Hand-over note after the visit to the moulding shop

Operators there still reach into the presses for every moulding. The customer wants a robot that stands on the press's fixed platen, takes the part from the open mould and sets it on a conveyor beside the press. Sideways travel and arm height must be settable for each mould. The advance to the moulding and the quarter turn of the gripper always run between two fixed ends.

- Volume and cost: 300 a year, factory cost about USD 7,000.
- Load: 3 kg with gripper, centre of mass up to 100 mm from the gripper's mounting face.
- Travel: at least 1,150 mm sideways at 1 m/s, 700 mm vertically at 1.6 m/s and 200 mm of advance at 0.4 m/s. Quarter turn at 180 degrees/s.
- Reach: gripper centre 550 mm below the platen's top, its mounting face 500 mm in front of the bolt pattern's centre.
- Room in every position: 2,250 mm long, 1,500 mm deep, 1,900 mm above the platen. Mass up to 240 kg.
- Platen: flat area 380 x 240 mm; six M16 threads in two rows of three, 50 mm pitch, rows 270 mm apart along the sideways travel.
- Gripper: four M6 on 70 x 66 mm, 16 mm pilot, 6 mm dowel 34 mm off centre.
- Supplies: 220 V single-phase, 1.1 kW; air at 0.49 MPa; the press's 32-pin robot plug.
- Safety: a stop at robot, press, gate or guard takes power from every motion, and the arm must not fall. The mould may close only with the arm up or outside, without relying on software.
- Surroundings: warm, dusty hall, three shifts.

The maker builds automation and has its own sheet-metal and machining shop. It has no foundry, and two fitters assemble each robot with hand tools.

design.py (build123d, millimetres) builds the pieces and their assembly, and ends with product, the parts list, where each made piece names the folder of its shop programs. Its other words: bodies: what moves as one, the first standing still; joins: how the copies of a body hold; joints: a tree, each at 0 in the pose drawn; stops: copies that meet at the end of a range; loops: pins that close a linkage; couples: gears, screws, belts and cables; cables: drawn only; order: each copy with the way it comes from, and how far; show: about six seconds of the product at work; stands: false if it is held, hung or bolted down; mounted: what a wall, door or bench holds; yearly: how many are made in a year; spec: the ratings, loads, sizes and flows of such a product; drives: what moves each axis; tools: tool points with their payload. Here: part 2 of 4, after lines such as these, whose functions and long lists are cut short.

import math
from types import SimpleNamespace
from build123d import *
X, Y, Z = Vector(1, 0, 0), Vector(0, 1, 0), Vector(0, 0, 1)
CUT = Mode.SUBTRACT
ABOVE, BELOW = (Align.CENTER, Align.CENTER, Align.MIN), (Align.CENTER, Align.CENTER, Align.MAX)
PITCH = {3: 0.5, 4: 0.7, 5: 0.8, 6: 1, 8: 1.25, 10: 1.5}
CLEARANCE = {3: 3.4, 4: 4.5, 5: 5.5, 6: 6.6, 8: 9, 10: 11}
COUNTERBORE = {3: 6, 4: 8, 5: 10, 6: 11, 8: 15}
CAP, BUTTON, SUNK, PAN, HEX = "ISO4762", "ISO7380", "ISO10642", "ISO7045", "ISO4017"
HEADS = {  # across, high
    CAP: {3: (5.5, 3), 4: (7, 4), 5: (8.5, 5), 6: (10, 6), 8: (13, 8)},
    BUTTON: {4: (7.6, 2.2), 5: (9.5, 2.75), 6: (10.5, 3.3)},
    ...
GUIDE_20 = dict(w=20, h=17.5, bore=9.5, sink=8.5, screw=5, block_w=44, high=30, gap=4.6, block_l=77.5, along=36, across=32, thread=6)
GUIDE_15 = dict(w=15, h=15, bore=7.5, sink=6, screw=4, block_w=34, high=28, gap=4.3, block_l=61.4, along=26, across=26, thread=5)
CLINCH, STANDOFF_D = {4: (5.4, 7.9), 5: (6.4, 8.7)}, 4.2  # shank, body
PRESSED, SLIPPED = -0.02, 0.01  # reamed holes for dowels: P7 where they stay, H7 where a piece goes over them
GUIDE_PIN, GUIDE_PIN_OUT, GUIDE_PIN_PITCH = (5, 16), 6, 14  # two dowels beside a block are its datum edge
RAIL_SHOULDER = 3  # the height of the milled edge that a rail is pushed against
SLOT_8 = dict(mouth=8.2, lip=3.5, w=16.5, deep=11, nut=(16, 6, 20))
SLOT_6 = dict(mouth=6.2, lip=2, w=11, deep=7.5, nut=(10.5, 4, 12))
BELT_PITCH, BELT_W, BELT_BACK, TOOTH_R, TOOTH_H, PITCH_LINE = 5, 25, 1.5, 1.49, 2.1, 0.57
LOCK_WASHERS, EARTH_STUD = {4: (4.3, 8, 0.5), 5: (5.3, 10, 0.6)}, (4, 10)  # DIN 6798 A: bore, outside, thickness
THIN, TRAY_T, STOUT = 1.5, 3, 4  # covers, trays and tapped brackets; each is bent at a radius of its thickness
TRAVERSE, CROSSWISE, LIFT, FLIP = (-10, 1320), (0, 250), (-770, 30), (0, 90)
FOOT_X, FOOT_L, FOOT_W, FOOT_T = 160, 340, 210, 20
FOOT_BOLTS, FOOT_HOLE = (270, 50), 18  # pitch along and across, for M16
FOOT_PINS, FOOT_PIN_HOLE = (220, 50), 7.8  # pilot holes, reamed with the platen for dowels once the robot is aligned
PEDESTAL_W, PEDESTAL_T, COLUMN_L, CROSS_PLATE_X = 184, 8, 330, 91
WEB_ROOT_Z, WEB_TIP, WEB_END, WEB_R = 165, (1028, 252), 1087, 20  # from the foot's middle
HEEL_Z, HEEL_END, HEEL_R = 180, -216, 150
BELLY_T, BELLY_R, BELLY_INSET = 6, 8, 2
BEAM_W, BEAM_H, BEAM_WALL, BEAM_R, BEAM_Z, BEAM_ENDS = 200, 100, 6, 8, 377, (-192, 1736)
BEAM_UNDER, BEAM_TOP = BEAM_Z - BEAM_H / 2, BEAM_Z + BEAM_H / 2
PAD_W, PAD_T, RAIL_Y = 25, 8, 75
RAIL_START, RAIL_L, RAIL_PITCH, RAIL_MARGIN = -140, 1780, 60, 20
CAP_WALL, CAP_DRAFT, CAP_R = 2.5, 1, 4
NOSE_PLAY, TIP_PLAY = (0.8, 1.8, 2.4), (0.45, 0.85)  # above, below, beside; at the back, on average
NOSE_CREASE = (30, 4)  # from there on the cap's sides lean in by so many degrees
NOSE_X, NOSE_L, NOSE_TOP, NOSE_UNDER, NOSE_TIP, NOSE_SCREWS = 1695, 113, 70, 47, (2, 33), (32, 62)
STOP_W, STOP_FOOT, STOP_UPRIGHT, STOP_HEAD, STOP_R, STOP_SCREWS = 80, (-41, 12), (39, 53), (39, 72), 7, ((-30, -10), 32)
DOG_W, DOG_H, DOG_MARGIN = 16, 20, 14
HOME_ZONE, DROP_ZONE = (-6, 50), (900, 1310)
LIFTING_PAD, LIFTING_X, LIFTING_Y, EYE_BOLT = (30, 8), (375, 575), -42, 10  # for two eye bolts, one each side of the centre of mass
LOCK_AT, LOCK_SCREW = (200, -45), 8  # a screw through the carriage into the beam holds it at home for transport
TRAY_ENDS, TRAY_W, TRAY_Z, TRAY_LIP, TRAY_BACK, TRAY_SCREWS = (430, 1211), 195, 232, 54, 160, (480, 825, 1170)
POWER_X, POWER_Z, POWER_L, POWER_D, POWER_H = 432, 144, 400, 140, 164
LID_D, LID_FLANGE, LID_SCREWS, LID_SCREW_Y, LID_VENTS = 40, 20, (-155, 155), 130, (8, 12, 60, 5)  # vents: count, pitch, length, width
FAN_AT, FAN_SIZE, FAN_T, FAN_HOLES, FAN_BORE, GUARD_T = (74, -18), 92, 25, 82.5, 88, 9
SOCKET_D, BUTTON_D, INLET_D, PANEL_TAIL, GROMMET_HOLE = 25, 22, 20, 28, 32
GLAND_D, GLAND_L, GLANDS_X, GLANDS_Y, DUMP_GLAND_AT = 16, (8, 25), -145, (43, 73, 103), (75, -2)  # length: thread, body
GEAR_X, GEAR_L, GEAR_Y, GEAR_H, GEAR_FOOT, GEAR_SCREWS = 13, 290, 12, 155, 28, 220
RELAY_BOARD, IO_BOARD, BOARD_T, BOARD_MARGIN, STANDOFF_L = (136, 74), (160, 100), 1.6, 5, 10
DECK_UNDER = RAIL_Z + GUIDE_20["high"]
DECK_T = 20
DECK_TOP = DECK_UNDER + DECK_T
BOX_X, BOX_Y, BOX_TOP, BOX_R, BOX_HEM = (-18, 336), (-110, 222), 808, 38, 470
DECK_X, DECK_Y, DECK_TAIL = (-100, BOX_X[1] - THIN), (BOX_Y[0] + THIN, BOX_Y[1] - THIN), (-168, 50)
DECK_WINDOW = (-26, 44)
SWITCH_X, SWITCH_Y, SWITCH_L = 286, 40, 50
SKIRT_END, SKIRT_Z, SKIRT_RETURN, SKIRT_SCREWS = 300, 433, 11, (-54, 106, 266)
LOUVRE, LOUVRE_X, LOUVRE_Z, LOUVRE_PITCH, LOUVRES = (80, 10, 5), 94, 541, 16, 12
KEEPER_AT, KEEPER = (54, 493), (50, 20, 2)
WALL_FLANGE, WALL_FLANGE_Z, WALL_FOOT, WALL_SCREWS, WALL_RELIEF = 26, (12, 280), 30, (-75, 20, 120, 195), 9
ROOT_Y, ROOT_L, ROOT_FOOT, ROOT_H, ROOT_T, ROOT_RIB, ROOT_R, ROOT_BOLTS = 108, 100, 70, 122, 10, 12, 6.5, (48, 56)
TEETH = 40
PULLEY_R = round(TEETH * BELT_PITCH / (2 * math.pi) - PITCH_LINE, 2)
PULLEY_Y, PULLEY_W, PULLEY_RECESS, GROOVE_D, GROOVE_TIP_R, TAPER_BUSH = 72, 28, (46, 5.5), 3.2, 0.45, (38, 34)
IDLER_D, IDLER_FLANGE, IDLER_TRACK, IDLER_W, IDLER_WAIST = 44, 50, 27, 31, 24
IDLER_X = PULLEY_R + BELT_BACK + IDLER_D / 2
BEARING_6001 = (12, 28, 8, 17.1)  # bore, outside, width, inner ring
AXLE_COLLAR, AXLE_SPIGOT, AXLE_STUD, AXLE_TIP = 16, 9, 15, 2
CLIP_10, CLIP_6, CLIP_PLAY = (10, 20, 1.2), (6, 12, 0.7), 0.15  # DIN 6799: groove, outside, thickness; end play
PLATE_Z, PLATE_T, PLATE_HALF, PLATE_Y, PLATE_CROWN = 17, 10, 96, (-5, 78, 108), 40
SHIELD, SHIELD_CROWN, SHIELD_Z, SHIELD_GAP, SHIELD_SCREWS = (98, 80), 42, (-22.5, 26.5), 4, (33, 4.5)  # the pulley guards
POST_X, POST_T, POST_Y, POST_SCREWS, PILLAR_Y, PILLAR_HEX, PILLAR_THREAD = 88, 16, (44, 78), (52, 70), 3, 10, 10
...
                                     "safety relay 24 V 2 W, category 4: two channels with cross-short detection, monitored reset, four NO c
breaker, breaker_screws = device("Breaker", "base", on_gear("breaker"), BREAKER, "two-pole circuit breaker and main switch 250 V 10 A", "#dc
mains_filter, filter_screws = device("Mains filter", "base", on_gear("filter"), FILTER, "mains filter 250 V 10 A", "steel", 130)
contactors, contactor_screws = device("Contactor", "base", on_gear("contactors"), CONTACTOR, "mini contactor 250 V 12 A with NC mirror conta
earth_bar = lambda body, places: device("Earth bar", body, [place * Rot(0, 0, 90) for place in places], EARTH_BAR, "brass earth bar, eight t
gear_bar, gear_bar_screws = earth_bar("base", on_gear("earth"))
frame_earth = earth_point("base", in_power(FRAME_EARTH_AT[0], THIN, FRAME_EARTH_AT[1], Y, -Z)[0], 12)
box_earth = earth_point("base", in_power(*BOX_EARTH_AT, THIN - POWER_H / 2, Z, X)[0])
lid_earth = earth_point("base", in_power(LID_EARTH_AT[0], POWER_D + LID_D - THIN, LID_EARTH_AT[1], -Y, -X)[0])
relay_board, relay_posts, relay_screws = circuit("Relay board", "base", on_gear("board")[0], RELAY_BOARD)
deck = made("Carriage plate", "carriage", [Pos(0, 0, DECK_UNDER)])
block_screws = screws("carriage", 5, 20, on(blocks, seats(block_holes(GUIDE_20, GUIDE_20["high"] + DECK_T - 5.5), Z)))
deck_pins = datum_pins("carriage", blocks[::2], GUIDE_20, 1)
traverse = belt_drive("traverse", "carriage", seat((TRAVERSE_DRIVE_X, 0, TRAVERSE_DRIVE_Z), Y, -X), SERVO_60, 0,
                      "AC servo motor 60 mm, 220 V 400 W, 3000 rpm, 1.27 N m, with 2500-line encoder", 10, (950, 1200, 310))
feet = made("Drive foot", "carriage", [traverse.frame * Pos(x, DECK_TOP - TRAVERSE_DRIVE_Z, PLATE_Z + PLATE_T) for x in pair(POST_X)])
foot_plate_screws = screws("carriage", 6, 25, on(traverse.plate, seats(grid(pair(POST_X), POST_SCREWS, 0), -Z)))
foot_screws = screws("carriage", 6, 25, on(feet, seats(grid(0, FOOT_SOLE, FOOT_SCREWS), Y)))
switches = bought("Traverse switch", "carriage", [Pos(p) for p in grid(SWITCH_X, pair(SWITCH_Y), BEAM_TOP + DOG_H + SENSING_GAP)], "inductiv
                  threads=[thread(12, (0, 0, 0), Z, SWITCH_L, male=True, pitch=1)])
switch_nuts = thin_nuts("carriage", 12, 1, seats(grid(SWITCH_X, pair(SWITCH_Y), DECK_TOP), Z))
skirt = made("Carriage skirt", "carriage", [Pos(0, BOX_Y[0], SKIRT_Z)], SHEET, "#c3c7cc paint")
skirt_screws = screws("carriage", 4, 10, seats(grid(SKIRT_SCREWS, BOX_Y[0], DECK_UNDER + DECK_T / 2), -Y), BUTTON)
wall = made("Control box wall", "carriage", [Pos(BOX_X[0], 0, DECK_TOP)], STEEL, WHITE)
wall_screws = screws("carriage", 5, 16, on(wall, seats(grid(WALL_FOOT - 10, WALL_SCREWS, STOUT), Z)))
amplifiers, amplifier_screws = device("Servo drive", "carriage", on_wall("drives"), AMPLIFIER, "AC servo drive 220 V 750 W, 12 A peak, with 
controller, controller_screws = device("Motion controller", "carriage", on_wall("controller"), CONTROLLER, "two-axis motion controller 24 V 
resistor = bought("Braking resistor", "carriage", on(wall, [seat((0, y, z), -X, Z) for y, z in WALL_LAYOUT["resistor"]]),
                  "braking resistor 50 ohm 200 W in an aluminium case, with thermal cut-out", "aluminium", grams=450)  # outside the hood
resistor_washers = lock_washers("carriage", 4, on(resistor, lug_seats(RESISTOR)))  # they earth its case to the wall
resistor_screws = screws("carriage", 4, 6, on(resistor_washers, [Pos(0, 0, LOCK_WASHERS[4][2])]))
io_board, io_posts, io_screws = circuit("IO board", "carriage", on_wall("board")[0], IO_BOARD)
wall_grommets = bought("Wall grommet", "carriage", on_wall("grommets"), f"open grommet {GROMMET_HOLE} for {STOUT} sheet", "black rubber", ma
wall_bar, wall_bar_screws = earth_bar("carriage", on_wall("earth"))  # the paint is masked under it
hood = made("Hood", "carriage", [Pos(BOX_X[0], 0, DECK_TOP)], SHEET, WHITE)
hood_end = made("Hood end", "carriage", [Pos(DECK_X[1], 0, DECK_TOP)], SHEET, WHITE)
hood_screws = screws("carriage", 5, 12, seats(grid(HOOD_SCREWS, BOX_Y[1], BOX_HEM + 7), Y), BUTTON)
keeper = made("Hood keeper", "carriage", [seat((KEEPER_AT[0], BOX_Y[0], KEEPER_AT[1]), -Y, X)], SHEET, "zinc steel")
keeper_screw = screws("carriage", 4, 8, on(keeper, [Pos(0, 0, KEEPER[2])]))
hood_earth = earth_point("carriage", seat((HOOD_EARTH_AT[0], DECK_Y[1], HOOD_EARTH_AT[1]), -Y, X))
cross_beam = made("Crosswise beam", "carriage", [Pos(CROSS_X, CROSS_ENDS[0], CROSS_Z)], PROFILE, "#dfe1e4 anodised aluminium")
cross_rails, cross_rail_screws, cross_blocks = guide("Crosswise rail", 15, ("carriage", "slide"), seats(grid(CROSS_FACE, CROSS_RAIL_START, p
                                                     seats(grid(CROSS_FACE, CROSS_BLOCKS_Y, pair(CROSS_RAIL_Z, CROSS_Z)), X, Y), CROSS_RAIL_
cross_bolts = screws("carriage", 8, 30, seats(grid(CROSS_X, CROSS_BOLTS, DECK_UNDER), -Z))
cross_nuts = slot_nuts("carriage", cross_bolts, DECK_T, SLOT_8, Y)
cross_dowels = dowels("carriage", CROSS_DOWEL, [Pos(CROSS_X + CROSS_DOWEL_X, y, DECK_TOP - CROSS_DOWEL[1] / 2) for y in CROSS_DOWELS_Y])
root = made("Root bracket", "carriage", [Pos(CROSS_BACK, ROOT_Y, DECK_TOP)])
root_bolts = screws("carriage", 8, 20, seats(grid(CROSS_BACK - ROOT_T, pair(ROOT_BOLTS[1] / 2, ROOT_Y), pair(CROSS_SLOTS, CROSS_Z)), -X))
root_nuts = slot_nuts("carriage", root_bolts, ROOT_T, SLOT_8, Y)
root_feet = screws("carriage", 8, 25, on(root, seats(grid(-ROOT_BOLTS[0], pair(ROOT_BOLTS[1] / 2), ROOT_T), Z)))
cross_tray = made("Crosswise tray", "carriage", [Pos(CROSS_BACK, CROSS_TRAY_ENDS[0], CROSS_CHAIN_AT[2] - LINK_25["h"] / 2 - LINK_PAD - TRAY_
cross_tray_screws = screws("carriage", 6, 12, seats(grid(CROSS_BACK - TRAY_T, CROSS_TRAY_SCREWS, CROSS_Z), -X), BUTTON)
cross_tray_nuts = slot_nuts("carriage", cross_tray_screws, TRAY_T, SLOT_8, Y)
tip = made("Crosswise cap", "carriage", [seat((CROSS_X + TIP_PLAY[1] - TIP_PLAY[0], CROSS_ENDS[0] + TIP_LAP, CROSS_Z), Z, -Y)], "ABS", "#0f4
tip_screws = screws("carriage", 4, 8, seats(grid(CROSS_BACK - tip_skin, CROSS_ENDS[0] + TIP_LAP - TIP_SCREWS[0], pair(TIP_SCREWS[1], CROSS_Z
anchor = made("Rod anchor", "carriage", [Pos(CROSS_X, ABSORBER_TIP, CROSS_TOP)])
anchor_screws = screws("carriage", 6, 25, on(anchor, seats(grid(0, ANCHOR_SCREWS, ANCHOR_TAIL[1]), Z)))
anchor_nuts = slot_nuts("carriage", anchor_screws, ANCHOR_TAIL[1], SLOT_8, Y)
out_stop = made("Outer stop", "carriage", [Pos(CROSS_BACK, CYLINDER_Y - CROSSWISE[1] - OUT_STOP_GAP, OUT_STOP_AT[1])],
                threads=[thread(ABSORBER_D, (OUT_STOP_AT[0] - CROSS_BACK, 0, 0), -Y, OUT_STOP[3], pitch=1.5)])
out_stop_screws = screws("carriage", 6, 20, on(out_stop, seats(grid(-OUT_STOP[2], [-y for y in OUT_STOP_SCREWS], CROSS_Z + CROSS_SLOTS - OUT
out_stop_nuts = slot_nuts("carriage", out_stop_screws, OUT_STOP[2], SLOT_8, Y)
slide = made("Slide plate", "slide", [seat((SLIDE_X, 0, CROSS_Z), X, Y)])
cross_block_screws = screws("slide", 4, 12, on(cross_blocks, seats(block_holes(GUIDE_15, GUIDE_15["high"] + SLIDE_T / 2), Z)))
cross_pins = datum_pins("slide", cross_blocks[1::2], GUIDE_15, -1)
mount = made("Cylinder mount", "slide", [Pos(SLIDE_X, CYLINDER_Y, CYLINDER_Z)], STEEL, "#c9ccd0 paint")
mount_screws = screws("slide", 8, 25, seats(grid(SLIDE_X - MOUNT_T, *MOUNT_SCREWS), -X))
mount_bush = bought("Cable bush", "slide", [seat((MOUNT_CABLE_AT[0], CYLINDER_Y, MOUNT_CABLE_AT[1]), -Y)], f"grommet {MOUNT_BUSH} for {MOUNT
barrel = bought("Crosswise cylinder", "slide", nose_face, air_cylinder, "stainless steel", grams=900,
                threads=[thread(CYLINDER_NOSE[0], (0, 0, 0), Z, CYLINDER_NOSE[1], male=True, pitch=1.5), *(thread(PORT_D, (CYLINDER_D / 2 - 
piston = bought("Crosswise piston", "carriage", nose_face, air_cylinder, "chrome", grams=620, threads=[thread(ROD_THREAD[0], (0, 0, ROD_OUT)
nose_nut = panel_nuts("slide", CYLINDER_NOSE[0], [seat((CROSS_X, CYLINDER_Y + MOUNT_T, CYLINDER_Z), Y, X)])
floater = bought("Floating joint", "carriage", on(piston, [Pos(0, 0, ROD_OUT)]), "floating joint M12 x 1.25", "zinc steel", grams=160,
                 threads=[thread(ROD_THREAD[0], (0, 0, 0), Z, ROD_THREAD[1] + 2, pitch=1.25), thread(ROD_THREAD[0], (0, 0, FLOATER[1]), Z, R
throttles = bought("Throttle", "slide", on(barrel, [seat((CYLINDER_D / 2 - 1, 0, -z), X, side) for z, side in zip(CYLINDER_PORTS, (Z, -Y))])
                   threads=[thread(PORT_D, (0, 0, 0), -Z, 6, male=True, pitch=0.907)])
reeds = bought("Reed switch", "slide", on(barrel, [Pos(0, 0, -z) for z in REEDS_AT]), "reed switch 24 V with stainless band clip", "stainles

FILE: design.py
ties = bought("Cable tie", "slide", on(barrel, [Pos(0, 0, -z) for z in CABLE_TIES]), "cable tie 7.6 x 200", "#1d1f20 plastic", material="PA6")
# A stop collar on each absorber ends the stroke 1 before the absorber bottoms. Both are drawn pushed in so far
absorbers = bought("Shock absorber", ["slide", "carriage"], seats([(ABSORBER_X, ABSORBER_TIP, ABSORBER_Z), (OUT_STOP_AT[0], CYLINDER_Y - CROSSWISE[1], OUT_STOP_AT[1])], Y),
                   "hydraulic shock absorber M14 x 1.5, 20 J", "blackened steel", grams=80, threads=[thread(ABSORBER_D, (0, 0, -ABSORBER_CAP), -Z, ABSORBER_L - ABSORBER_CAP, male=True, pitch=1.5)])
absorber_nuts = thin_nuts("slide", ABSORBER_D, 1.5, [seat((ABSORBER_X, CYLINDER_Y, ABSORBER_Z), -Y, X), seat((ABSORBER_X, CYLINDER_Y + MOUNT_T, ABSORBER_Z), Y, X)])
out_stop_lock = thin_nuts("carriage", ABSORBER_D, 1.5, on(absorbers[1:], [Pos(0, 0, -OUT_STOP_GAP)]))
collars = bought("Stop collar", ["slide", "carriage"], on(absorbers, [Pos(0, 0, -STOP_COLLAR[1])]), "hardened stop collar M14 x 1.5 for a shock absorber", "blackened steel",
                 threads=[thread(ABSORBER_D, (0, 0, 0), Z, STOP_COLLAR[1], pitch=1.5)])
horn = made("Crosswise chain bracket", "slide", [Pos(HORN_X, CYLINDER_Y + MOUNT_T, HORN_Z[0])], STEEL, WHITE)
horn_screws = screws("slide", 5, 10, on(horn, seats(grid(10 - HORN_FOOT, STOUT, (12, 36)), Y)))
# Without power the crosswise valve vents both sides, the wrist's shuts both, and the grip's stays where it was: nothing starts to move.
island = bought("Valve island", "slide", [seat((HORN_X - STOUT, *ISLAND_AT), -X, -Y)],
                "valve island, eight coils 24 V 1 W: 5/3 exhaust-centre, 5/3 closed-centre, 5/2 double-solenoid, ejector with blow-off and check valve; throttles, eight sensor inputs",
                "#c9c7bd plastic", grams=760)
island_screws = screws("slide", 4, 10, on(island, seats(grid(pair(ISLAND_SCREWS / 2), 0, 6), Z)))
up_switch = bought("Arm-up switch", "slide", [seat((SLIDE_FACE, *UP_SWITCH_AT), X, Y)], "inductive proximity switch 18 x 18, 24 V PNP, senses at 5 through its top", "#2b5fa8 plastic", grams=20)
up_switch_screws = screws("slide", 3, 20, on(up_switch, seats(grid(pair(5.25), 8, UP_SWITCH[2] - UP_SWITCH_SINK), Z)))
landing = made("Landing block", "slide", [Pos(SLIDE_FACE, SEAT_Y, SEAT_Z)])
landing_screws = screws("slide", 6, 30, on(landing, seats(grid(-SLIDE_T, 0, pair(10)), -X)))

# ---------------------------------------------------------------- vertical drive and slide cover
lift = belt_drive("lift", "slide", seat((ARM_X, LIFT_DRIVE_Y, CROSS_Z), X, Z), SERVO_100, 180,
                  "AC servo motor 100 mm, 220 V 600 W, 3000 rpm, 1.91 N m, with encoder and 24 V spring brake of 3.2 N m", 5, (1500, 3400, 800))
posts = made("Drive post", "slide", [lift.frame * Pos(x, sum(POST_Y) / 2, SLIDE_FACE - ARM_X) for x in pair(POST_X)])
post_plate_screws = screws("slide", 6, 25, on(lift.plate, seats(grid(pair(POST_X), POST_SCREWS, PLATE_T), Z)))
post_screws = screws("slide", 6, 25, [lift.frame * place for place in seats(grid(pair(POST_X), POST_SCREWS, SLIDE_X + 6.5 - ARM_X), -Z)])
COVER_X = spot(lift.motor[0]).X
PILLAR_L = COVER_X - THIN - spot(lift.plate[0], z=PLATE_T).X
pillars = made("Cover pillar", "slide", on(lift.plate, [Pos(x, PILLAR_Y, PLATE_T) for x in pair(POST_X)]), "free-cutting steel 11SMnPb30", "zinc steel", threads=[thread(5, (0, 0, -9), Z, 7, male=True)])
band = made("Slide cover", "slide", [Pos(SLIDE_X, COVER_Y, CROSS_Z)], SHEET, WHITE)
cover_face = made("Slide cover face", "slide", [seat((COVER_X - THIN, COVER_Y, CROSS_Z), X, Y)], SHEET, WHITE)
cover_screws = screws("slide", 5, 10, on(pillars, [Pos(0, 0, PILLAR_L + THIN)]), BUTTON)
gauge = bought("Vacuum switch", "slide", [seat((COVER_X, *GAUGE_AT), X, Y)], "digital vacuum switch 30 x 30, 24 V", "#6a6f78 plastic", grams=40)
gauge_clip = bought("Vacuum switch clip", "slide", on(gauge, [Pos(0, 0, -THIN)]), "panel clip for the vacuum switch", "white plastic", grams=4)
cover_grommet = bought("Grommet", "slide", [seat((COVER_X, COVER_GROMMET_Y, CROSS_Z), X)], f"open grommet {GROMMET_HOLE} for {THIN} sheet", "black rubber", material="rubber EPDM")
perch = made("Lift chain foot", "slide", [Pos(LIFT_CHAIN_AT[0], LIFT_CHAIN_AT[1] + LINK_18["h"] / 2 + LINK_PAD, CROSS_Z + PLATE_HALF)], STEEL, WHITE)
perch_screws = screws("slide", 5, 12, seats(grid(PERCH_SCREWS, LIFT_DRIVE_Y - sum(POST_Y) / 2, CROSS_Z + PLATE_HALF + STOUT), Z))

# ---------------------------------------------------------------- arm
arm = made("Arm", "arm", [Pos(ARM_X, ARM_Y, ARM_ENDS[0])], PROFILE, "#d9dadd anodised aluminium")
arm_rail, arm_rail_screws, arm_blocks = guide("Arm rail", 20, ("arm", "slide"), [seat((ARM_X - ARM_W / 2, ARM_Y, ARM_RAIL_START), -X, Z)],
                                              seats(grid(ARM_X - ARM_W / 2, ARM_Y, pair(LIFT_BLOCKS_Z, CROSS_Z)), -X, Z), ARM_RAIL_L, RAIL_PITCH, RAIL_MARGIN)
arm_block_screws = screws("slide", 5, 20, on(arm_blocks, seats(block_holes(GUIDE_20, GUIDE_20["high"] + SLIDE_T), Z)))
arm_pins = datum_pins("slide", arm_blocks, GUIDE_20, -1)
arm_bolts = lambda z, way: seats(grid(pair(ARM_BOLTS[0] / 2, ARM_X), pair(ARM_BOLTS[1] / 2, ARM_Y), z), way)
top_plate = made("Arm top plate", "arm", [Pos(ARM_X, ARM_Y, ARM_ENDS[1])])
top_screws = screws("arm", 5, 25, arm_bolts(ARM_ENDS[1] + TOP_PLATE_T, Z))
end_plate = made("Arm end plate", "arm", [Pos(ARM_X, ARM_Y, WRIST_TOP)], finish="#77797d anodised aluminium")
lift_belt = belt("Lift belt", "arm", (ARM_X, LIFT_BELT_Y, ARM_ENDS[0] + GRIP_L / 2), -Y, Z, LIFT_BELT_TEETH)
low_jack = screws("arm", 6, 16, [lift_belt.jack(0, END_PLATE_T - 6.5)])
top_jack = screws("arm", 6, 25, [seat((ARM_X, LIFT_BELT_Y + BELT_BACK - PITCH_LINE, ARM_ENDS[1] + TOP_PLATE_T), Z)])
top_jack_nut = thin_nuts("arm", 6, 1, [lift_belt.jack(1, 0)])
BUFFER_X = SLIDE_X + SLIDE_T / 2
# The dowelled arm dog ends the stroke; the buffer under the top plate catches the arm while dog and chain are off.
buffer_post = made("Buffer post", "arm", [seat((BUFFER_X, ARM_Y, ARM_ENDS[1]), -Z)])
buffer_post_screw = screws("arm", 6, 12, on(buffer_post, [seat((0, 0, 6.5 - TOP_PLATE_T), -Z)]))
arm_buffers = bought("Arm buffer", ["slide", "arm"], [seat((BUFFER_X, SLIDE_TOE[1] - 10, CROSS_Z - SLIDE_HALF - SLIDE_TOE[2]), -Z), *on(buffer_post, [Pos(0, 0, BUFFER_POST[1])])],
                     f"urethane buffer {ARM_BUFFER[0]} x {ARM_BUFFER[1]}, M6 stud", "#1d1f20 plastic", grams=8, threads=[thread(6, (0, 0, 0), -Z, 8, male=True)])
landing_buffer = bought("Landing buffer", "slide", on(landing, [Pos(SEAT[0] - LANDING_BUFFER[0] / 2 - 2, 0, SEAT[2] / 2)]),
                        f"urethane buffer {LANDING_BUFFER[0]} x {LANDING_BUFFER[1]}, M6 stud", "#1d1f20 plastic", grams=20, threads=[thread(6, (0, 0, 0), -Z, 8, male=True)])
strike = made("Strike plate", "arm", [Pos(STRIKE[0] / 2, STRIKE_Y, ARM_ENDS[0])], STEEL, "zinc steel")
strike_screws = screws("arm", 6, 18, seats(grid(STRIKE[0] / 2, STRIKE_SCREWS, WRIST_TOP), -Z))
arm_dog = made("Arm dog", "arm", [Pos(ARM_X, ARM_REAR, spot(landing_buffer[0], z=LANDING_BUFFER[1]).Z - LIFT[0])])
arm_dog_screws = screws("arm", 5, 20, on(arm_dog, seats(grid(0, 13, pair(10, ARM_DOG[2] / 2)), Y)))
arm_dog_nuts = slot_nuts("arm", arm_dog_screws, 13, SLOT_6, Z)
arm_dog_dowels = dowels("arm", DOG_DOWEL, on(arm_dog, seats(grid(DOG_DOWEL_X, -DOG_DOWEL_IN, pair(12, ARM_DOG[2] / 2)), Y)))
sensor_box = bought("Sensor box", "arm", [seat((ARM_X, ARM_REAR, SENSOR_BOX_Z), Y, -X)], "sensor junction box 24 V with keyed M8 sockets for the wrist's and the gripper's switches", "#1d1f20 plastic", grams=35)
sensor_box_screws = screws("arm", 5, 12, on(sensor_box, seats(grid(0, pair(SENSOR_BOX_SCREWS / 2), 6), Z)))
sensor_box_nuts = slot_nuts("arm", sensor_box_screws, 6, SLOT_6, Z)
hook = made("Lift chain bracket", "arm", [Pos(ARM_SIDE, ARM_Y, HOOK_TOP)], STEEL, "#c9ccd0 paint")
hook_screws = screws("arm", 5, 10, seats(grid(ARM_SIDE + STOUT, ARM_Y, HOOK_SCREWS), X))
hook_nuts = slot_nuts("arm", hook_screws, STOUT, SLOT_6, Z)
hose_sleeves = bought("Hose sleeve", "arm", seats(grid(ARM_SIDE, ARM_Y, ARM_HOSE_Z), X), f"push-in cable sleeve {ARM_HOSE_D}", "#c9ccd0 rubber", material="rubber EPDM")
fitting_block = made("Fitting block", "arm", [Pos(ARM_SIDE, ARM_Y, FITTING_Z)])
fitting_screws = screws("arm", 5, 30, on(fitting_block, seats(grid(FITTING_BLOCK[0], 0, pair(7)), X)))
fitting_nuts = slot_nuts("arm", fitting_screws, FITTING_BLOCK[0], SLOT_6, Z)
fitting_ports = [place for s in (1, -1) for place in on(fitting_block, seats(grid(FITTING_X, FITTING_PORTS, s * FITTING_BLOCK[2] / 2), s * Z))]
push_in = lambda name, places, finish: bought(name, "arm", places, "push-in fitting M5", finish, grams=5, threads=[thread(5, (0, 0, 0), -Z, 4, male=True)])
fittings = push_in("Push-in fitting", fitting_ports[:4], "brass") + push_in("Wrist fitting", fitting_ports[4:6], "black plastic")
fittings += push_in("Vacuum outlet", fitting_ports[6:7], "#e0b020 plastic") + push_in("Grip outlet", fitting_ports[7:], "#c0281e plastic")

# ---------------------------------------------------------------- wrist
housing = made("Wrist housing", "arm", [Pos(ARM_X, ARM_Y, WRIST_Z)], finish="#a3a5aa anodised aluminium")
housing_screws = screws("arm", 5, 40, arm_bolts(WRIST_TOP - WRIST_ROOF, -Z))
wall_x = pair((WRIST_W - WRIST_WALL) / 2)
stop_seats = on(housing, seats(grid(wall_x, -WRIST_R, WRIST_STOPS[0]), -Y, Z) + seats(grid(wall_x, WRIST_STOPS[1], -WRIST_R), -Z, Y))
wrist_stops = screws("arm", 5, 12, [place * Pos(0, 0, FLAP_DROP - WRIST_R - HEADS[HEX][5][1]) for place in stop_seats], HEX)
wrist_stop_nuts = thin_nuts("arm", 5, PITCH[5], stop_seats)
bearing_seats = on(housing, [seat((s * (WRIST_W / 2 + BEARING_F6801[5]), 0, 0), -s * X) for s in (-1, 1)])
wrist_outer, wrist_inner = bearings("Wrist bearing", "flanged ball bearing F6801-2RS 12 x 21 x 5", "arm", "flap", bearing_seats)
shims = bought("Shim", "flap", [place * Pos(0, 0, -SHIM) for place in bearing_seats], "shim ring DIN 988 12x18x0.5")
flap = made("Wrist flap", "flap", [PLACE[housing[0]]])
stop_pads = bought("Stop pad", "flap", on(flap, [Pos(x, y, -FLAP_DROP - FLAP_T) for y in (-WRIST_STOPS[0], WRIST_STOPS[1]) for x in wall_x]), f"dowel pin ISO 8734 {STOP_PAD} m6 x {FLAP_T}, hardened and ground", material="bearing steel 100Cr6")
wrist_pin = made("Wrist pin", "flap", on(flap, [seat((FLAP_GAP / 2 + EAR_T, 0, 0), X)]), "steel C45", "blackened steel")
wrist_clip = bought("Clip 10", "flap", on(wrist_pin, [Pos(0, 0, -FLAP_GAP - 2 * EAR_T - CLIP_PLAY - CLIP_10[2])]))
lever = made("Wrist lever", "flap", on(flap, [seat((-LEVER_T / 2, 0, 0), X, Y)]), STEEL, "zinc steel")
lever_bush = bought("Lever bush", "flap", on(lever, [Pos(LEVER_REACH, LEVER_REACH, 0)]), f"wrapped plain bush {SMALL_PIN} x {LEVER_BUSH} x {LEVER_T}, PTFE-lined", "brass", grams=2)
lever_screws = screws("flap", 4, 16, on(flap, seats(grid(0, LEVER_SCREWS, -FLAP_DROP - FLAP_T), -Z)), SUNK)

tool_plate = made("Tool plate", "flap", on(flap, [Pos(0, 0, -FLAP_DROP - FLAP_T - TOOL_T)]), STEEL, "zinc steel")
tool_screws = screws("flap", 5, 14, on(tool_plate, seats(grid(pair(FLAP_SCREWS[0] / 2), pair(FLAP_SCREWS[1] / 2), 0), -Z)), SUNK)
EYE, KNUCKLE = spot(housing[0], 0, *FLIP_PIVOT), spot(flap[0], 0, LEVER_REACH, LEVER_REACH)
FLIP_SPAN = (KNUCKLE - EYE).length
flip_cylinder, hung = f"round air cylinder {FLIP_CYLINDER[1]} x {FLIP_STROKE[1] - FLIP_STROKE[0]:g}, double-acting, adjustable cushions, rear eye, rod clevis, two reed switches", [seat(EYE, (EYE - KNUCKLE).normalized(), X)]
flip_barrel = bought("Wrist cylinder", "wrist cylinder", hung, flip_cylinder, "aluminium", grams=210)
flip_piston = bought("Wrist piston", "wrist piston", hung, flip_cylinder, "chrome", grams=130)
eye_pin = made("Cylinder pin", "arm", [seat(EYE + X * WRIST_W / 2, X)], "steel C45", "blackened steel")
spacers = made("Cylinder spacer", "arm", [seat(EYE + s * X * (WRIST_W / 2 - WRIST_WALL), -s * X) for s in (-1, 1)], "acetal (POM)", "white plastic")
clevis_pin = made("Clevis pin", "wrist piston", [seat(KNUCKLE + X * CLEVIS / 2, X)], "steel C45", "blackened steel")
small_clips = bought("Clip 6", ["arm", "wrist piston"], on(eye_pin, [Pos(0, 0, -WRIST_W - CLIP_PLAY - CLIP_6[2])]) + on(clevis_pin, [Pos(0, 0, -CLEVIS - CLIP_PLAY - CLIP_6[2])]), "DIN6799 6", "blackened steel")

# ---------------------------------------------------------------- drag chains
traverse_chain = drag_chain("traverse", ("base", "carriage"), Pos(*TRAVERSE_CHAIN_AT, TRAY_Z + TRAY_T + LINK_PAD + LINK_25["h"] / 2), LINK_25, 3, 7, 20, 25)
cross_chain = drag_chain("crosswise", ("carriage", "slide"), seat(CROSS_CHAIN_AT, Z, -Y), LINK_25, 3, 10, 11, 22, turn=177, inside=(False, True))
lift_chain = drag_chain("lift", ("slide", "arm"), seat(LIFT_CHAIN_AT, Y, Z), LINK_18, 18, 7, 4, 3, inside=(True, False))
CHAINS = {"traverse": traverse_chain, "crosswise": cross_chain, "lift": lift_chain}
tray_chain_screws = screws("base", 5, 12, traverse_chain.seats(0), BUTTON)
cross_chain_screws = screws(["carriage", "slide"], 5, 12, cross_chain.seats(0) + cross_chain.seats(1), BUTTON)
lift_chain_screws = screws(["slide", "arm"], 4, 10, lift_chain.seats(0) + lift_chain.seats(1), BUTTON)
under_sheet = lambda bolts, t: on(bolts, [seat((0, 0, -LINK_BAR - LINK_PAD - t), -Z)])
chain_nuts = bought("Clinch nut M5", ["base", "carriage", "slide"], under_sheet(tray_chain_screws + cross_chain_screws[:2], TRAY_T) + under_sheet(cross_chain_screws[2:], STOUT), "CLINCH M5", "zinc steel")
hanger = made("Chain hanger", "carriage", [Pos(spot(traverse_chain.ends[1], LINK_25["p"] / 2, 0, traverse_chain.floor))])
hanger_screws = screws("carriage", 5, 50, traverse_chain.seats(1))


# ================================================================ features
def outline(*corners):
    """A face through corners (u, v), or (u, v, radius) where one is rounded."""
    with BuildSketch() as sketch:
        Polygon(*[corner[:2] for corner in corners], align=None)
        for corner in corners:
            if len(corner) > 2:
                fillet(sketch.vertices().sort_by_distance((*corner[:2], 0))[0], corner[2])
    return sketch.sketch


def rectangle(u0, u1, v0, v1, r=None):
    return outline(*[(u, v, r) if r else (u, v) for u, v in ((u0, v0), (u1, v0), (u1, v1), (u0, v1))])


def folded(points, t, r=None):
    """The section of a bent sheet. The points run anticlockwise round its outer face; r is the inside radius."""
    r, points = r or t, [Vector(*p) for p in points]
    left = [Z.cross((b - a).normalized()) for a, b in zip(points, points[1:])]
    inward = [left[0], *((a + b) / (1 + a.dot(b)) for a, b in zip(left, left[1:])), left[-1]]
    side = lambda ps, radius: [(p.X, p.Y, radius) if 0 < k < len(ps) - 1 else (p.X, p.Y) for k, p in enumerate(ps)]
    return outline(*side(points, r + t), *side([p + n * t for p, n in zip(points, inward)], r)[::-1])


def prism(section, along, start, end, mode=Mode.ADD):
    """Extrudes a section along an axis. Its u, v are y, z along X; x, z along Y; x, y along Z."""
    plane = Plane.YZ.offset(start) if along == X else Plane.XZ.offset(-start) if along == Y else Plane.XY.offset(start)
    extrude(plane * section, end - start, dir=along, mode=mode)


def block(x0, x1, y0, y1, z0, z1, mode=Mode.ADD):
    with Locations((x0, y0, z0)):
        Box(x1 - x0, y1 - y0, z1 - z0, align=Align.MIN, mode=mode)


def rounds(points, way, d, length, mode=Mode.ADD):
    with Locations(*seats(points, way)):
        Cylinder(d / 2, length, align=ABOVE, mode=mode)


def holes(points, way, d, depth):
    rounds(points, way, d, depth, CUT)


def lead_ins(mouths, way, d):
    with Locations(*seats(mouths, way)):
        Cone(d / 2 + LEAD_IN, d / 2, LEAD_IN, align=ABOVE, mode=CUT)


def disc(d, z0, z1, mode=Mode.ADD):
    rounds([(0, 0, z0)], Z, d, z1 - z0, mode)


def turned(*profile):
    """Revolves a profile of (diameter, z) about Z."""
    revolve(Plane.XZ * outline(*[(d / 2, z) for d, z in profile]), Axis.Z)


def hexagon(across, z0, z1, mode=Mode.ADD):
    prism(outline(*[(across / math.sqrt(3) * math.cos(k * math.pi / 3), across / math.sqrt(3) * math.sin(k * math.pi / 3)) for k in range(6)]), Z, z0, z1, mode)


def within(copies, piece):
    """The places of these copies, as the piece sees them."""
    return [PLACE[piece[0]].inverse() * PLACE[copy] for copy in copies]


def clearance(bolts, piece, sunk=0, d=None):
    """Clearance holes for these screws; sunk: a counterbore so far above the head's seat."""
    head, size, length = SCREW[bolts[0]]
    with Locations(*within(bolts, piece)):
        Cylinder((d or CLEARANCE[size]) / 2, length, align=BELOW, mode=CUT)
        if sunk:
            Cylinder(COUNTERBORE[size] / 2, sunk, align=ABOVE, mode=CUT)
        if head == SUNK:
            rim = HEADS[SUNK][size][0] / 2
            Cone(size / 2, rim, rim - size / 2, align=BELOW, mode=CUT)


def threaded(places, d, depth, through=False):
    """Tapped holes that run down from these places; a blind one ends in three pitches of its tap drill."""
    with Locations(*places):
        Cylinder(d / 2, depth, align=BELOW, mode=CUT)
        if not through:
            Cylinder(round(d - PITCH[d] + 0.01, 1) / 2, depth + 3 * PITCH[d], align=BELOW, mode=CUT)


def tapped(bolts, piece, through=0):
    """Tapped holes for these screws: blind, or through a wall that ends within so much beyond their tips."""
    _, d, length = SCREW[bolts[0]]
    threaded(within(bolts, piece), d, length + (through or 2 * PITCH[d]), bool(through))


def reamed(pins, piece, d, before, beyond):
    """Holes for these dowels, from so far before each one's foot to so far beyond it."""
    with Locations(*[place * Pos(0, 0, -before) for place in within(pins, piece)]):
        Cylinder(d / 2, before + beyond, align=ABOVE, mode=CUT)


def seen_from(piece, point):
    return (PLACE[piece[0]].inverse() * Pos(point)).position


def t_slots(slot, mouths):
    """The rooms of T-slots and the metal round them, for mouths (u, v, angle); at angle 0 a slot opens toward +v."""
    w, mouth, lip, deep = slot["w"] / 2, slot["mouth"] / 2, slot["lip"], slot["deep"]
    room = outline((-mouth, 1), (-mouth, -lip, 0.4), (-w, -lip, 0.4), (-w, -deep, 0.8), (w, -deep, 0.8), (w, -lip, 0.4), (mouth, -lip, 0.4), (mouth, 1))
    boss = rectangle(-w - 3, w + 3, -deep - 3, 0)
    return [[Pos(u, v) * Rot(0, 0, angle) * shape for u, v, angle in mouths] for shape in (room, boss)]


# ================================================================ base
def make_foot_plate(stock=0):
    """stock: what is faced off its underside after welding."""
    with BuildPart() as part:
        prism(rectangle(-FOOT_L / 2, FOOT_L / 2, -FOOT_W / 2, FOOT_W / 2, 4), Z, -stock, FOOT_T)
        holes(grid(pair(FOOT_BOLTS[0] / 2), (-FOOT_BOLTS[1], 0, FOOT_BOLTS[1]), -stock), Z, FOOT_HOLE, FOOT_T + stock)
        holes(grid(pair(FOOT_PINS[0] / 2), pair(FOOT_PINS[1] / 2), -stock), Z, FOOT_PIN_HOLE, FOOT_T + stock)
    return part.part


def pedestal_side():
    half = COLUMN_L / 2
    prism(outline((-half, FOOT_T), (half, FOOT_T), (half, WEB_ROOT_Z, WEB_R), (*WEB_TIP, BELLY_R + BELLY_T), (WEB_END, BEAM_UNDER), (HEEL_END, BEAM_UNDER), (-half, HEEL_Z, HEEL_R)), Y, -PEDESTAL_T, 0)


def make_front_side_plate():
    with BuildPart() as part:
        pedestal_side()
    return part.part


def make_rear_side_plate():
    with BuildPart() as part:
        pedestal_side()
        tapped(power_bolts, rear_plate, through=2)
        tapped(regulator_screws + dump_screws, rear_plate, through=2)
        tapped(frame_earth.fastener, rear_plate, through=2)
    return part.part


def make_cross_plate():
    half, high = PEDESTAL_W / 2 - PEDESTAL_T, BEAM_UNDER - FOOT_T
    with BuildPart() as part:
        prism(rectangle(-half, half, 0, high), X, 0, PEDESTAL_T)
        holes([(0, 0, high - 60)], X, 30, PEDESTAL_T)  # vent
    return part.part


def make_belly_plate():
    half, start = PEDESTAL_W / 2 - PEDESTAL_T, CROSS_PLATE_X + PEDESTAL_T / 2 + 1
    slope = (WEB_TIP[1] - WEB_ROOT_Z) / (WEB_TIP[0] - COLUMN_L / 2)
    knee = Vector(WEB_TIP[0] - BELLY_INSET / 2, WEB_TIP[1] + BELLY_INSET)
    rise = Vector(WEB_END - WEB_TIP[0], BEAM_UNDER - WEB_TIP[1]).normalized()
    end = knee + rise * (BEAM_UNDER - knee.Y - BELLY_T * rise.X) / rise.Y
    with BuildPart() as part:
        prism(folded([(start, knee.Y - slope * (knee.X - start)), (knee.X, knee.Y), (end.X, end.Y)], BELLY_T, BELLY_R), Y, -half, half)
    return part.part


def beam_section(inset=0):
    return rectangle(inset - BEAM_W / 2, BEAM_W / 2 - inset, inset - BEAM_H / 2, BEAM_H / 2 - inset, BEAM_R - inset)


def make_traverse_beam():
    length = BEAM_ENDS[1] - BEAM_ENDS[0]
    with BuildPart() as part:
        prism(beam_section(), X, 0, length)
        prism(beam_section(BEAM_WALL), X, 0, length, CUT)
        for bolts in (stop_screws, dog_screws, nose_screws, tray_screws):
            tapped(bolts, beam, through=2)
        tapped(rail_screws, beam, through=BEAM_WALL + 2)  # drilled and tapped in one go with the pads
        holes(grid([x - BEAM_ENDS[0] for x in LIFTING_X], LIFTING_Y, BEAM_H / 2), -Z, EYE_BOLT, BEAM_WALL)
        holes([(LOCK_AT[0] - BEAM_ENDS[0], LOCK_AT[1], BEAM_H / 2)], -Z, LOCK_SCREW, BEAM_WALL)
    return part.part


def make_beam_end_plate():
    with BuildPart() as part:
        prism(beam_section(), X, 0, BEAM_WALL)
    return part.part


def make_rail_pad():
    with BuildPart() as part:
        block(0, RAIL_L, -PAD_W / 2, PAD_W / 2, 0, PAD_T)
        block(0, RAIL_L, GUIDE_20["w"] / 2, PAD_W / 2, PAD_T, PAD_T + RAIL_SHOULDER)
        tapped(rail_screws, pads, through=2)
    return part.part


def make_lifting_pad():
    size, thick = LIFTING_PAD
    with BuildPart() as part:
        prism(rounded_square(size, 4), Z, 0, thick)
        disc(EYE_BOLT, 0, thick, CUT)  # tapped in one go with the beam's wall
    return part.part

def make_stop_bracket():
    (toe, sole), (inside, back), (under, top) = STOP_FOOT, STOP_UPRIGHT, STOP_HEAD
    with BuildPart() as part:
        prism(outline((toe, 0), (back, 0), (back, top, 3), (0, top, 3), (0, under), (inside, under, STOP_R), (inside, sole, STOP_R), (toe, sole)), Y, -STOP_W / 2, STOP_W / 2)
        clearance(stop_screws, stops)
        nut = [seen_from(stops, spot(traverse_jack_nuts[0]))]
        holes(nut, -X, CLEARANCE[6], back - inside)
        holes(nut, X, *JACK_WELL)  # for the nut and its socket
        threaded(within(buffers[:1], stops), 8, 16)
    return part.part


def dog_bar(k, zone):
    with BuildPart() as part:
        block(0, zone[1] - zone[0], *pair(DOG_W / 2), 0, DOG_H)
        clearance(dog_screws, dogs[k:], sunk=6)
    return part.part


def make_switch_dog():
    return dog_bar(0, HOME_ZONE)


def make_drop_zone_dog():
    return dog_bar(1, DROP_ZONE)


def cap_body(side, half_w, length, inset, crease=None):
    """A cap along X from its mouth: its side view, narrowed by the draft and from its crease on by more, with rounded edges; inset gives the room inside."""
    flank, start = [(0, half_w - inset)], 0
    for end, lean in [(crease[0], CAP_DRAFT), (length, crease[1])] if crease else [(length, CAP_DRAFT)]:
        flank.append((end, flank[-1][1] - (end - start) * math.tan(math.radians(lean))))
        start = end
    with BuildPart() as body:
        prism(offset(side, -inset, kind=Kind.INTERSECTION, mode=Mode.PRIVATE) if inset else side, Y, -half_w, half_w)
        prism(outline(*[(x, -y) for x, y in flank], *flank[::-1]), Z, -length, length, Mode.INTERSECT)
        fillet([edge for edge in body.edges() if edge.center().X > 1 and edge.bounding_box().size.Y < half_w and abs(edge.center().X - flank[-2][0]) > 0.01], CAP_R - inset)
    return body.part


def traverse_cap_body(inset=0):
    (top, under), slope = (BEAM_H / 2 + play + CAP_WALL for play in NOSE_PLAY[:2]), math.tan(math.radians(CAP_DRAFT))
    side = outline((-10, -under - 10 * slope), (NOSE_UNDER, NOSE_UNDER * slope - under, 6), (NOSE_L, NOSE_TIP[0], 6), (NOSE_L, NOSE_TIP[1], 6), (NOSE_TOP, top - NOSE_TOP * slope, 6), (-10, top + 10 * slope))
    return cap_body(side, BEAM_W / 2 + NOSE_PLAY[2] + CAP_WALL, NOSE_L, inset, NOSE_CREASE)


def traverse_cap_notch():
    """Room for the stop bracket, open to the mouth."""
    deep = BEAM_ENDS[1] - NOSE_X + 1
    with BuildPart() as notch:
        prism(outline((0, -STOP_W / 2 - 2), (deep, -STOP_W / 2 - 1, 1), (deep, STOP_W / 2 + 1, 1), (0, STOP_W / 2 + 2)), Z, BEAM_H / 2 - 2, BEAM_H / 2 + 6)
    return notch.part


def make_traverse_cap():
    with BuildPart() as part:
        add(traverse_cap_body())
        add([traverse_cap_body(CAP_WALL), traverse_cap_notch()], mode=CUT)
        with Locations(*within(nose_screws, nose)):
            Cylinder(CLEARANCE[5] / 2, 4 * CAP_WALL, mode=CUT)
    return part.part


def make_traverse_tray():
    with BuildPart() as part:
        prism(folded([(0, TRAY_BACK), (0, 0), (TRAY_W, 0), (TRAY_W, TRAY_LIP)], TRAY_T), X, 0, TRAY_ENDS[1] - TRAY_ENDS[0])
        clearance(tray_screws, tray)
        clearance(tray_chain_screws, tray, d=CLINCH[5][0])
        holes([seen_from(tray, spot(lid_screws[1]))], Z, 14, TRAY_LIP)  # to reach a screw of the power box's lid
    return part.part


# ================================================================ power box
def panel_holes(units, piece, d):
    with Locations(*within(units, piece)):
        Cylinder(d / 2, 2 * STOUT + 2, mode=CUT)


def make_power_box():
    x, z, corner = POWER_L / 2, POWER_H / 2, 2 * THIN + 1
    with BuildPart() as part:
        prism(folded([(POWER_D, z), (0, z), (0, -z), (POWER_D, -z)], THIN), X, corner - x, x - corner)
        prism(folded([(-x, POWER_D), (-x, 0), (x, 0), (x, POWER_D)], THIN), Z, corner - z, z - corner)
        for s in (1, -1):  # the flanges close the corners
            block(*sorted((s * x, s * (x - THIN))), 3 * THIN + 1, POWER_D, THIN + 0.3 - z, z - THIN - 0.3)
            block(THIN + 0.3 - x, x - THIN - 0.3, 3 * THIN + 1, POWER_D, *sorted((s * z, s * (z - THIN))))
        for bolts in (power_bolts, fan_screws, gear_screws, frame_earth.fastener):
            clearance(bolts, power_box)
        clearance(lid_screws, power_box, d=CLINCH[4][0])
        for units, d in ((guard, FAN_BORE), (sockets, SOCKET_D + 0.5), (stop_button + reset_button, BUTTON_D + 0.5), (inlet, INLET_D + 0.5), (glands, GLAND_D + 0.5), (box_earth.stud, EARTH_STUD[0])):
            panel_holes(units, power_box, d)
    return part.part


def make_power_box_lid():
    x, z, corner, (count, pitch, length, width) = POWER_L / 2, POWER_H / 2 + THIN, 2 * THIN + 1, LID_VENTS
    with BuildPart() as part:
        prism(folded([(-LID_FLANGE, -z), (LID_D, -z), (LID_D, z), (-LID_FLANGE, z)], THIN), X, corner - x, x - corner)
        prism(folded([(x, 0.3), (x, LID_D), (-x, LID_D), (-x, 0.3)], THIN), Z, corner - z, z - corner)
        for s in (1, -1):
            block(*sorted((s * x, s * (x - THIN))), 0.3, LID_D - corner - THIN, THIN + 0.3 - z, z - THIN - 0.3)
            block(-x, x, -LID_FLANGE, LID_D - corner - THIN, *sorted((s * z, s * (z - THIN))))
        with BuildSketch(Plane.XZ.offset(THIN - LID_D)):
            with Locations((-POWER_L / 4, 0)), GridLocations(length + 15, pitch, 2, count):
                SlotOverall(length, width)
        extrude(amount=-THIN, mode=CUT)
        clearance(lid_screws, lid)
        panel_holes(lid_earth.stud, lid, EARTH_STUD[0])
    return part.part


def make_gear_plate():
    with BuildPart() as part:
        prism(folded([(0, GEAR_H), (0, 0), (GEAR_FOOT, 0)], STOUT), X, -GEAR_L / 2, GEAR_L / 2)
        tapped(gear_screws + supply_screws + safety_screws + breaker_screws + filter_screws + contactor_screws + gear_bar_screws, gear_plate, through=1)
        panel_holes(relay_posts, gear_plate, STANDOFF_D)
    return part.part


def bare_board(size):
    with BuildPart() as part:
        prism(rectangle(-size[0] / 2, size[0] / 2, -size[1] / 2, size[1] / 2, 2), Z, 0, BOARD_T)
        holes(board_holes(size, 0), Z, 3.2, BOARD_T)
    return part.part


def make_relay_board():
    return bare_board(RELAY_BOARD)


def make_io_board():
    return bare_board(IO_BOARD)


# ================================================================ carriage and control box
def make_carriage_plate():
    (left, right), (front, rear), (tail, step) = DECK_X, DECK_Y, DECK_TAIL
    with BuildPart() as part:
        prism(outline((left, front, 3), (right, front, 1), (right, rear, 1), (tail, rear, 10), (tail, step, 10), (left, step, 9)), Z, 0, DECK_T)
        prism(rectangle(*pair(PLATE_HALF + 9, TRAVERSE_DRIVE_X), *DECK_WINDOW, 9), Z, 0, DECK_T, CUT)
        holes([LOCK_AT], Z, CLEARANCE[LOCK_SCREW], DECK_T)
        reamed(deck_pins, deck, GUIDE_PIN[0] + PRESSED, 0, GUIDE_PIN_OUT + DECK_T)
        reamed(cross_dowels, deck, CROSS_DOWEL[0] + PRESSED, DECK_T, DECK_T)
        holes(grid(SWITCH_X, pair(SWITCH_Y), 0), Z, 12, DECK_T)  # tapped M12 x 1
        clearance(block_screws, deck, sunk=6)
        clearance(cross_bolts, deck)
        for bolts in (foot_screws, root_feet, wall_screws, hanger_screws):
            tapped(bolts, deck, through=10)
        tapped(skirt_screws, deck)
        tapped(hood_screws, deck)
    return part.part


def make_carriage_skirt():
    low = DECK_UNDER - SKIRT_Z - 1
    with BuildPart() as part:
        prism(folded([(DECK_X[0], 0), (SKIRT_END, 0), (SKIRT_END, SKIRT_RETURN)], THIN), Z, 0, low)
        block(DECK_X[0], SKIRT_END - 3 * THIN, 0, THIN, 0, DECK_TOP - SKIRT_Z - 0.5)
        clearance(skirt_screws, skirt)
    return part.part


def make_control_box_wall():
    (front, rear), (low, high), top = DECK_Y, WALL_FLANGE_Z, BOX_TOP - DECK_TOP - THIN - 0.3
    near, far, r = front + WALL_RELIEF, rear - WALL_RELIEF, BOX_R - THIN
    tab = KEEPER_AT[0] - BOX_X[0] + 14
    with BuildPart() as part:
        prism(outline((near, low), (far, low), (far, high + 4), (rear - 0.3, high + 4), (rear - 0.3, top, r), (front + 0.3, top, r), (front + 0.3, high + 4), (near, high + 4)), X, 0, STOUT)
        prism(folded([(0, low), (0, 0), (WALL_FOOT, 0)], STOUT), Y, near, far)
        prism(folded([(WALL_FLANGE, rear), (0, rear), (0, front), (WALL_FLANGE, front)], STOUT), Z, low, high)
        prism(outline((WALL_FLANGE, low), (WALL_FOOT + 4, low), (WALL_FOOT + 10, 0.5), (tab, 0.5, 3), (tab, 30, 3), (WALL_FLANGE, 30)), Y, front, front + STOUT)
        clearance(wall_screws, wall)
        tapped(amplifier_screws + controller_screws + resistor_screws + wall_bar_screws, wall, through=1)
        tapped(keeper_screw, wall, through=1)
        panel_holes(io_posts, wall, STANDOFF_D)
        panel_holes(wall_grommets, wall, GROMMET_HOLE)
    return part.part


def louvre_places():
    """The middles of the hood's louvres, on its front."""
    return grid(pair(LOUVRE_X, (BOX_X[1] - BOX_X[0]) / 2), BOX_Y[0], [LOUVRE_Z - DECK_TOP + k * LOUVRE_PITCH for k in range(LOUVRES)])


def louvre_hood(root):
    """A louvre's hood, open along its lower edge; root: how far it goes on below the sheet's face."""
    length, width, high = LOUVRE
    with BuildPart() as hood_shape:
        prism(outline((-length / 2, -root), (length / 2, -root), (length / 2, 0), (length / 2 - high, high), (high - length / 2, high), (-length / 2, 0)), Y, -width / 2, width / 2)
        prism(outline((-width / 2, -root), (width / 2, -root), (width / 2, 0), (-width / 2, high)), X, -length / 2, length / 2, Mode.INTERSECT)
    return hood_shape.part


def hood_shell():
    (front, rear), top = BOX_Y, BOX_TOP - DECK_TOP
    with BuildPart() as shell:
        prism(folded([(rear, BOX_HEM - DECK_TOP), (rear, top), (front, top), (front, 0)], THIN, BOX_R - THIN), X, 0, DECK_X[1] - BOX_X[0])
        clearance(hood_screws, hood)
        clearance(keeper_screw, hood)
        panel_holes(hood_earth.stud, hood, EARTH_STUD[0])
    return shell.part


def make_hood():
    skin, room = louvre_hood(THIN), Pos(0, 0, -THIN) * louvre_hood(1)
    with BuildPart() as part:
        add(hood_shell())
        with Locations(*seats(louvre_places(), -Y, X)):
            add(skin)
            add(room, mode=CUT)
    return part.part


def make_hood_end():
    (front, rear), low, top = BOX_Y, BOX_HEM - DECK_TOP, BOX_TOP - DECK_TOP
    with BuildPart() as part:
        prism(outline((front, low, 2), (rear, low), (rear, top, BOX_R), (front, top, BOX_R)), X, 0, THIN)
    return part.part


def make_hood_keeper():
    with BuildPart() as part:
        prism(rectangle(*pair(KEEPER[0] / 2), *pair(KEEPER[1] / 2), 2), Z, 0, KEEPER[2])
        clearance(keeper_screw, keeper)
    return part.part


def make_chain_hanger():
    with BuildPart() as part:
        prism(rectangle(*pair(10), *pair(LINK_25["holes"] / 2 + 10), 2), Z, 0, DECK_UNDER - spot(hanger[0]).Z)
        clearance(hanger_screws, hanger)
    return part.part


def make_root_bracket():
    t, half = ROOT_T, ROOT_L / 2
    with BuildPart() as part:
        prism(outline((0, 0), (0, ROOT_H), (-t, ROOT_H), (-t, t, ROOT_R), (-ROOT_FOOT, t), (-ROOT_FOOT, 0)), Y, -half, half)
        prism(outline((0, 0), (0, ROOT_H), (-t, ROOT_H), (-ROOT_FOOT, t), (-ROOT_FOOT, 0)), Y, *pair(ROOT_RIB / 2))
        clearance(root_bolts, root)
        clearance(root_feet, root)
    return part.part


# ================================================================ belt drive
def make_drive_plate():
    low, shoulder, top = PLATE_Y
    with BuildPart() as part:
        prism(outline((-PLATE_HALF, low, 4), (PLATE_HALF, low, 4), (PLATE_HALF, shoulder, 4), (PLATE_CROWN, top, 10), (-PLATE_CROWN, top, 10), (-PLATE_HALF, shoulder, 4)), Z, 0, PLATE_T)
        holes([(0, PULLEY_Y, 0)], Z, PILOT_BORE, PLATE_T)
        holes(grid(pair(IDLER_X), IDLER_D / 2, 0), Z, BEARING_6001[0], PLATE_T)
        lead_ins(grid(pair(IDLER_X), IDLER_D / 2, 0), Z, BEARING_6001[0])
        lead_ins([(0, PULLEY_Y, PLATE_T)], -Z, PILOT_BORE)
        clearance(traverse.reducer_screws, traverse.plate, sunk=6)
        clearance(foot_plate_screws, traverse.plate)
        holes(grid(pair(POST_X), PILLAR_Y, 0), Z, 5, PLATE_T)  # tapped for the cover pillars
        tapped(traverse.shield_screws, traverse.plate)
    return part.part


def pulley_guard(drive, notches=()):
    """A face before pulley and idlers, and flanges that reach back round the drive plate; the belt passes under the outer two."""
    (side, shoulder), (face, rim), top, bend = SHIELD, SHIELD_Z, PLATE_Y[2] + THIN, 2 * THIN
    half = [(side, PLATE_Y[0] - bend), (side, shoulder), (SHIELD_CROWN, top)]
    panel = offset(outline(*half, *[(-x, y) for x, y in half[::-1]]), -bend, kind=Kind.INTERSECTION)
    notched = panel - list(notches)
    with BuildPart() as part:
        prism(notched, Z, face, face + THIN)
        for edge in [edge for edge in notched.edges().sort_by(Axis.Y)[1:] if panel.wire().distance_to(edge.center()) < 0.01]:
            start, end = sorted((edge @ 0, edge @ 1), key=lambda p: math.atan2(p.Y - PLATE_Y[0], p.X))
            start, end = (Vector(p.X, max(p.Y, SHIELD_GAP)) for p in (start, end))
            along = (end - start).normalized()
            section = Plane(start + along * THIN, x_dir=Z.cross(along), z_dir=along) * folded([(-bend, rim), (-bend, face), (THIN, face)], THIN)
            extrude(section, (end - start).length - bend, dir=along)
        clearance(drive.shield_screws, drive.shield)
    return part.part


def make_traverse_pulley_guard():
    return pulley_guard(traverse)


def make_lift_pulley_guard():
    """It ends between the drive's posts, so that it draws off to the front with the belt in place."""
    return pulley_guard(lift, [rectangle(*sorted((s * (POST_X - POST_T / 2 - 1), s * 2 * POST_X)), *pair(PLATE_Y[2])) for s in (1, -1)])


def make_drive_foot():
    high = POST_Y[1] - (DECK_TOP - TRAVERSE_DRIVE_Z)
    with BuildPart() as part:
        prism(outline((0, 0), (high, 0), (high, FOOT_UPRIGHT, 3), (FOOT_SOLE, FOOT_UPRIGHT, 6.5), (FOOT_SOLE, FOOT_TOE), (0, FOOT_TOE)), X, *pair(FOOT_BLOCK_W / 2))
        tapped(foot_plate_screws, feet)
        clearance(foot_screws, feet)
    return part.part


def make_drive_post():
    with BuildPart() as part:
        block(*pair(POST_T / 2), *pair((POST_Y[1] - POST_Y[0]) / 2), 0, ARM_X + PLATE_Z - SLIDE_FACE)
        tapped(post_screws + post_plate_screws, posts[1:])
        tapped(perch_screws, posts[1:], through=POST_T)
    return part.part


def groove_centres():
    radius = PULLEY_R - TOOTH_H + TOOTH_R
    return [Vector(0, radius, 0).rotate(Axis.Z, 360 * k / TEETH) for k in range(TEETH)]


def make_end_washer():
    with BuildPart() as part:
        disc(END_WASHER[0], 0, END_WASHER[1])
        disc(CLEARANCE[5], 0, END_WASHER[1], CUT)
    return part.part


def idler_profile():
    half, track, bore, floor = IDLER_W / 2, IDLER_TRACK / 2, BEARING_6001[1] - 0.02, IDLER_W / 2 - BEARING_6001[2]  # bearing seats N7
    side = [(IDLER_D, track), (IDLER_FLANGE, track), (IDLER_FLANGE, half), (bore + 1, half), (bore, half - 0.5), (bore, floor), (IDLER_WAIST, floor)]
    return side + [(d, -z) for d, z in side[::-1]]


def make_idler():
    with BuildPart() as part:
        turned(*idler_profile())
    return part.part


def axle_profile():
    fit, half, (groove, _, clip) = BEARING_6001[0] - 0.01, IDLER_W / 2, CLIP_10
    grip, neck = -half - CLIP_PLAY, PLATE_Z + AXLE_SPIGOT
    tip = grip - clip - 0.05 - AXLE_TIP
    end = neck + AXLE_STUD
    return [(0, tip), (fit - 1, tip), (fit, tip + 0.5), (fit, tip + AXLE_TIP), (groove, tip + AXLE_TIP), (groove, grip), (fit, grip), (fit, half), (AXLE_COLLAR, half), (AXLE_COLLAR, PLATE_Z),
            (fit, PLATE_Z), (fit, neck - 0.5), (fit - 1, neck), (7.8, neck), (7.8, neck + 3), (10, neck + 3), (10, end - 1), (8, end), (0, end)]


def make_idler_axle():
    with BuildPart() as part:
        turned(*axle_profile())
    return part.part


def grip_grooves():
    return [HEEL_X - (k + 0.5) * BELT_PITCH for k in range(GRIP_TEETH)]


def make_belt_grip():
    with BuildPart() as part:
        prism(rectangle(*pair(GRIP_L / 2), *pair(GRIP_W / 2), 2), Z, 0, GRIP_HEEL)
        block(-GRIP_L / 2, HEEL_X, *pair(GRIP_W / 2), GRIP_T, GRIP_HEEL, CUT)
        with BuildSketch(Plane.XY.offset(GRIP_T)):
            with Locations(*[(x, 0) for x in grip_grooves()]):
                SlotCenterToCenter(BELT_W, GROOVE_D, rotation=90)
        extrude(amount=-GROOVE_DEPTH, mode=CUT)
        chamfer([edge for wire in part.faces().filter_by(Plane.XY).group_by(Axis.Z)[-2][0].inner_wires() for edge in wire.edges()], GROOVE_FLARE)  # room for the teeth's roots
        tapped(traverse_belt.screws, traverse_belt.grips, through=2)
        threaded([seat((GRIP_L / 2, 0, GRIP_T + PITCH_LINE), X)], 6, JACK_THREAD)
    return part.part


def make_belt_clamp():
    with BuildPart() as part:
        prism(rectangle(*pair(GRIP_L / 2), *pair(GRIP_W / 2), 2), Z, -CLAMP_CHANNEL[1], CLAMP_T)
        block(*pair(GRIP_L / 2), *pair(CLAMP_CHANNEL[0] / 2), -CLAMP_CHANNEL[1], 0, CUT)
        block(HEEL_X - 0.5, GRIP_L / 2, *pair(GRIP_W / 2), -CLAMP_CHANNEL[1], GRIP_HEEL - GRIP_T - BELT_BACK, CUT)
        clearance(traverse_belt.screws, traverse_belt.clamps)
    return part.part


# ================================================================ crosswise beam and slide
def cross_section(stock=0):
    """The crosswise profile: two rail seats with a rib between them, five T-slots, two cells. stock: what is milled off the seats and the rib's flanks."""
    x, z, rib = CROSS_W / 2, CROSS_H / 2, CROSS_RAIL_Z - GUIDE_15["w"] / 2
    rooms, bosses = t_slots(SLOT_8, [(0, z, 0), (0, -z, 180), *((-x, v, 90) for v in (-CROSS_SLOTS, 0, CROSS_SLOTS))])
    with BuildSketch() as cells:
        add(rectangle(CROSS_WALL - x, x - 2, CROSS_WALL - z, z - CROSS_WALL))
        add([*bosses, rectangle(-x, x, -2, 2), rectangle(x - CROSS_SEAT, x, rib - 2, z), rectangle(x - CROSS_SEAT, x, -z, 2 - rib), rectangle(0, x, -z, CROSS_FLOOR - z)], mode=CUT)
        fillet(cells.vertices(), 1.5)
    with BuildSketch() as section:
        half = [(x + CROSS_RIB, rib + stock), (x + stock, rib + stock), (x + stock, z), (-x, z, 2)]
        add(outline(*half, *[(u, -v, *r) for u, v, *r in half[::-1]]))
        add([cells.sketch, *rooms], mode=CUT)
    return section.sketch


def cross_dowel_slot():
    """The rear dowel's slot in the beam's floor; it runs along the beam."""
    wide, long = CROSS_DOWEL_SLOT
    with BuildSketch() as slot:
        with Locations((CROSS_DOWEL_X, CROSS_DOWELS_Y[1] - CROSS_ENDS[0])):
            SlotOverall(long, wide, rotation=90)
    return slot.sketch


def make_crosswise_beam():
    with BuildPart() as part:
        prism(cross_section(), Y, 0, CROSS_ENDS[1] - CROSS_ENDS[0])
        tapped(cross_rail_screws, cross_beam, through=3)
        tapped(tip_screws, cross_beam, through=1)
        reamed(cross_dowels[:1], cross_beam, CROSS_DOWEL[0] + SLIPPED, 0, CROSS_DOWEL[1] / 2 + CROSS_FLOOR)
        prism(cross_dowel_slot(), Z, -CROSS_H / 2, CROSS_FLOOR - CROSS_H / 2, CUT)
    return part.part
